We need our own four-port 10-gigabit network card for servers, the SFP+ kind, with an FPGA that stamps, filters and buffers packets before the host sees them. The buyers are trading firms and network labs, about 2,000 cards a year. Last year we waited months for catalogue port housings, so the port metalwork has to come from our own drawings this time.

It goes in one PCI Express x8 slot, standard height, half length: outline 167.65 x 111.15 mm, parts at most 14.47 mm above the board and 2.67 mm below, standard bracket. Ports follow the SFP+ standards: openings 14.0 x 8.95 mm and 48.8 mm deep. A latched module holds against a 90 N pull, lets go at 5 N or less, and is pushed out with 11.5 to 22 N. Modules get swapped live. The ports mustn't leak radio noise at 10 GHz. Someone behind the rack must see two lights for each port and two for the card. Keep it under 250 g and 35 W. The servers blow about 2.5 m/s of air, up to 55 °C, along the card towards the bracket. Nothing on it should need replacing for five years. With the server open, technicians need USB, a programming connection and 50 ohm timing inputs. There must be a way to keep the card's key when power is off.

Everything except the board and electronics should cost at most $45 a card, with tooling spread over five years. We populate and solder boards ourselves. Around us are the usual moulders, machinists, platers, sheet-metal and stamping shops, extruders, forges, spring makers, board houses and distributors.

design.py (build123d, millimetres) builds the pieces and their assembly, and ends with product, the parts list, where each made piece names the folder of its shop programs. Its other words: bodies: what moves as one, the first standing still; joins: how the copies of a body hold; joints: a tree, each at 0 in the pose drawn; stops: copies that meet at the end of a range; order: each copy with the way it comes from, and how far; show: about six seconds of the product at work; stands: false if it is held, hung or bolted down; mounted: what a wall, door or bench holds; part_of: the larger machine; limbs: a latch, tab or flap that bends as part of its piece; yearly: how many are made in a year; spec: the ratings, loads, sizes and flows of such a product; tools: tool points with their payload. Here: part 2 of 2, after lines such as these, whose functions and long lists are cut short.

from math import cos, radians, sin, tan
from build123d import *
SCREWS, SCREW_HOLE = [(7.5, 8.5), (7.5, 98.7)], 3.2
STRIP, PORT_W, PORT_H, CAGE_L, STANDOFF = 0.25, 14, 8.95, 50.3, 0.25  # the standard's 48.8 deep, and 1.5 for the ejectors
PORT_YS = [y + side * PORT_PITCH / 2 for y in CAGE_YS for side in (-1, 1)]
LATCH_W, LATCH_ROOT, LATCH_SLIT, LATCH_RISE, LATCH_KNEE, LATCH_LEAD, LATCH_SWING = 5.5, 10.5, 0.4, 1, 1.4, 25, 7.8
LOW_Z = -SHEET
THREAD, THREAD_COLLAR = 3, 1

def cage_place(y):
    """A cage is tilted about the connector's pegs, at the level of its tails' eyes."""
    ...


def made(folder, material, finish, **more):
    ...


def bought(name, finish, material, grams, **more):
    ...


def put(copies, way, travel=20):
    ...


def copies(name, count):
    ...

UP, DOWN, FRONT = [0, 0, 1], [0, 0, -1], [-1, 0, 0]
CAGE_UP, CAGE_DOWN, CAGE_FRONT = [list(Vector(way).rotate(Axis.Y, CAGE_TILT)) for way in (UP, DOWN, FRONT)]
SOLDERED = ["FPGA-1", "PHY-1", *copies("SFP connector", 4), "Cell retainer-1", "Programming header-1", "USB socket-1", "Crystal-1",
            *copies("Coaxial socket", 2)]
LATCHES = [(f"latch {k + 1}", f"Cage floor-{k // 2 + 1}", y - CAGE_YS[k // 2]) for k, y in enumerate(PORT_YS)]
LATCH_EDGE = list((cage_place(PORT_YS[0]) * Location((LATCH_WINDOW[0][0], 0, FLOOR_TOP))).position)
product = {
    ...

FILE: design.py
    "pieces": {
        "Board": made("board", "FR4", "green"),
        "Bracket": made("bracket", "steel DC01", "nickel",
                        threads=[{"male": False, "d": THREAD, "pitch": 0.5, "from": [*at, 0], "to": [*at, LOW_Z - THREAD_COLLAR]} for at in SCREWS]),
        "Bracket screw": {"bought": "ISO7045 M3x4", "finish": "zinc steel"},
        "Cage shell": made("cage_shell", "nickel silver", "nickel silver"),
        "Cage floor": made("cage_floor", "phosphor bronze", "nickel"),
        "Cage divider": made("cage_divider", "nickel silver", "nickel silver", set=True),
        "Finger collar": made("finger_collar", "stainless spring steel 301", "nickel", flexible=True),
        "Floor fingers": made("floor_fingers", "stainless spring steel 301", "nickel", flexible=True),
        "Ejector spring": made("ejector", "stainless spring steel 301", "nickel", flexible=True),
        "SFP connector": bought("SFP+ host connector, 20 contacts, 30 V 0.5 A", "black plastic", "LCP", 0.8),
        "Port light pipe": made("port_pipe", "PC V0", "clear"),
        "Status light pipe": made("status_pipe", "PC V0", "clear"),
        "Pipe holder": made("pipe_holder", "PC V0", "black plastic"),
        "FPGA": bought("FPGA chip, lidded 1156-ball grid 35 x 35, 1.0 V 12 W", "nickel", "copper", 11),
        "PHY": bought("quad 10G Ethernet PHY chip, 324-ball grid 19 x 19, 1.2 V 4 W", "black plastic", "epoxy", 2),
        "FPGA thermal pad": made("fpga_pad", "silicone", "grey rubber"),
        "PHY thermal pad": made("phy_pad", "silicone", "grey rubber"),
        "Heat sink": made("heat_sink", "aluminium 6063-T6", "black anodised"),
        "Sink spacer": bought("round spacer for M3.5, 5 x 3.8 x 4, nylon V0", "black plastic", "PA6 V0", 0.05),
        "Pin spring": made("pin_spring", "stainless steel 304", "stainless steel"),
        "Push pin": bought("heat sink push pin 3 x 16, brass, split barb", "brass", "brass", 1.3),
        "Cell retainer": bought("surface-mount retainer for a 12 mm coin cell", "nickel", "phosphor bronze", 0.5),
        "Programming header": bought("shrouded header 2 x 7, 2.0 mm, surface mount", "black plastic", "PA6-GF30", 0.8),
        "USB socket": bought("USB Mini-B receptacle, 5 contacts, surface mount", "nickel", "mild steel", 0.7),
        "Crystal": bought("quartz crystal 8 MHz, HC-49 surface mount", "nickel", "mild steel", 0.6),
        "Coaxial socket": bought("U.FL coaxial receptacle, 50 ohm, surface mount", "gold", "phosphor bronze", 0.02),
        "Front label": made("front_label", "PET", "white plastic"),
        "Back label": made("back_label", "PET", "white plastic"),
    },
    "bodies": {"card": ["Board-1"]},
    "joins": [
        *[[copy, "Board-1", "solder"] for copy in SOLDERED],
        *[join for k in (1, 2) for join in (
            [f"Cage divider-{k}", f"Cage shell-{k}", "stake"], [f"Cage divider-{k}", f"Cage floor-{k}", "stake"],
            [f"Cage floor-{k}", f"Cage shell-{k}", "snap"],
            # the bands and the ejectors' backs are soft soldered in one pass, before the cage meets the board
            [f"Finger collar-{k}", f"Cage shell-{k}", "solder"], [f"Finger collar-{k}", f"Cage floor-{k}", "solder"],
            [f"Floor fingers-{k}", f"Cage floor-{k}", "solder"], *[[f"Ejector spring-{2 * k - n}", f"Cage shell-{k}", "solder"] for n in (1, 0)],
            [f"Cage shell-{k}", "Board-1", "press"], [f"Cage divider-{k}", "Board-1", "press"])],
        *[[copy, "Board-1", "press"] for copy in [*copies("Port light pipe", 4), "Pipe holder-1"]],
        ["Status light pipe-1", "Pipe holder-1", "press"],
        ["FPGA thermal pad-1", "Heat sink-1", "glue"], ["PHY thermal pad-1", "Heat sink-1", "glue"],
        *[[copy, "Heat sink-1", "glue"] for copy in copies("Sink spacer", 4)],  # stuck on in line with the holes, so that the sink goes on as one
        *[[copy, "Board-1", "snap"] for copy in copies("Push pin", 4)],
        ["Front label-1", "Board-1", "glue"], ["Back label-1", "Board-1", "glue"],  # self-adhesive film
    ],
    "joints": [],
    # a module's post or bail bends the latch; the modules aren't part of the card
    "limbs": [{"name": name, "of": floor, "box": [[-1, y - LATCH_W / 2 - 0.2, -1], [LATCH_ROOT, y + LATCH_W / 2 + 0.2, 2]],
               "at": list((cage_place(port) * Location((LATCH_ROOT, 0, STANDOFF + STRIP / 2))).position),
               "axis": [0, -1, 0], "range": [0, LATCH_SWING]}
              for (name, floor, y), port in zip(LATCHES, PORT_YS)],
    "stops": [{"joint": name, "at": LATCH_SWING, "between": [name, "Bracket-1"]} for name, _, _ in LATCHES],
    "order": [
        {"put": ["Board-1"]},
        put(SOLDERED, UP), put(["Front label-1"], UP), put(["Back label-1"], DOWN),
        *[step for k in (1, 2) for step in (
            {"group": f"floor {k}", "steps": [{"put": [f"Cage floor-{k}"]}, put([f"Floor fingers-{k}"], CAGE_DOWN), put([f"Cage divider-{k}"], CAGE_UP)]},
            {"group": f"cage {k}", "steps": [{"put": [f"Cage shell-{k}"]},
                                             {"put": [f"Ejector spring-{2 * k - n}" for n in (1, 0)], "path": [[-2, 0, 0], [0, 0, -15]]},
                                             put([f"@floor {k}"], CAGE_DOWN), put([f"Finger collar-{k}"], CAGE_FRONT)]},
            put([f"@cage {k}"], UP))],
        put(["Pipe holder-1"], UP), put(["Status light pipe-1"], UP), put(copies("Port light pipe", 4), UP),
        {"group": "sink", "steps": [{"put": ["Heat sink-1"]}, put(["FPGA thermal pad-1", "PHY thermal pad-1", *copies("Sink spacer", 4)], DOWN)]},
        put(["@sink"], UP), put(copies("Pin spring", 4), UP), put(copies("Push pin", 4), UP, 25),
        put(["Bracket-1"], FRONT), put(copies("Bracket screw", 2), UP),
    ],
    "show": [{"move": {name: LATCH_SWING for name, _, _ in LATCHES}, "seconds": 1.5},
             {"move": {name: 0 for name, _, _ in LATCHES}, "seconds": 0.5}, {"light": True, "seconds": 4}],
    "stands": False,
    "mounted": ["Bracket-1"],  # the host's slot holds the card edge as well
    "part_of": "server",

    "spec": {
        "mates": [["Board-1", "PCIe card"], ["Bracket-1", "PCIe bracket"], ["Cage shell-1", "SFP cage"]],
        "swap": {"pull": [0, 1, 0], "grip": "Board-1", "tools": True},
        "air": {"in": [1, 0, 0], "watts": 30, "rise": 15, "m_s": 2.5},
        "loads": [{"on": "Cage floor-1", "newtons": 90, "way": FRONT, "at": LATCH_EDGE}],  # a pull on a latched module (SFF-8432)
        "volts": 12, "watts": 30,  # 2.5 A at full load: it needs a slot of the 75 W class (5.5 A on 12 V, PCIe CEM), not one of 25 W
        "grams": 215, "celsius": [0, 55],  # of the inlet air; over 40 C it takes modules that are rated to 85 C
    },
}
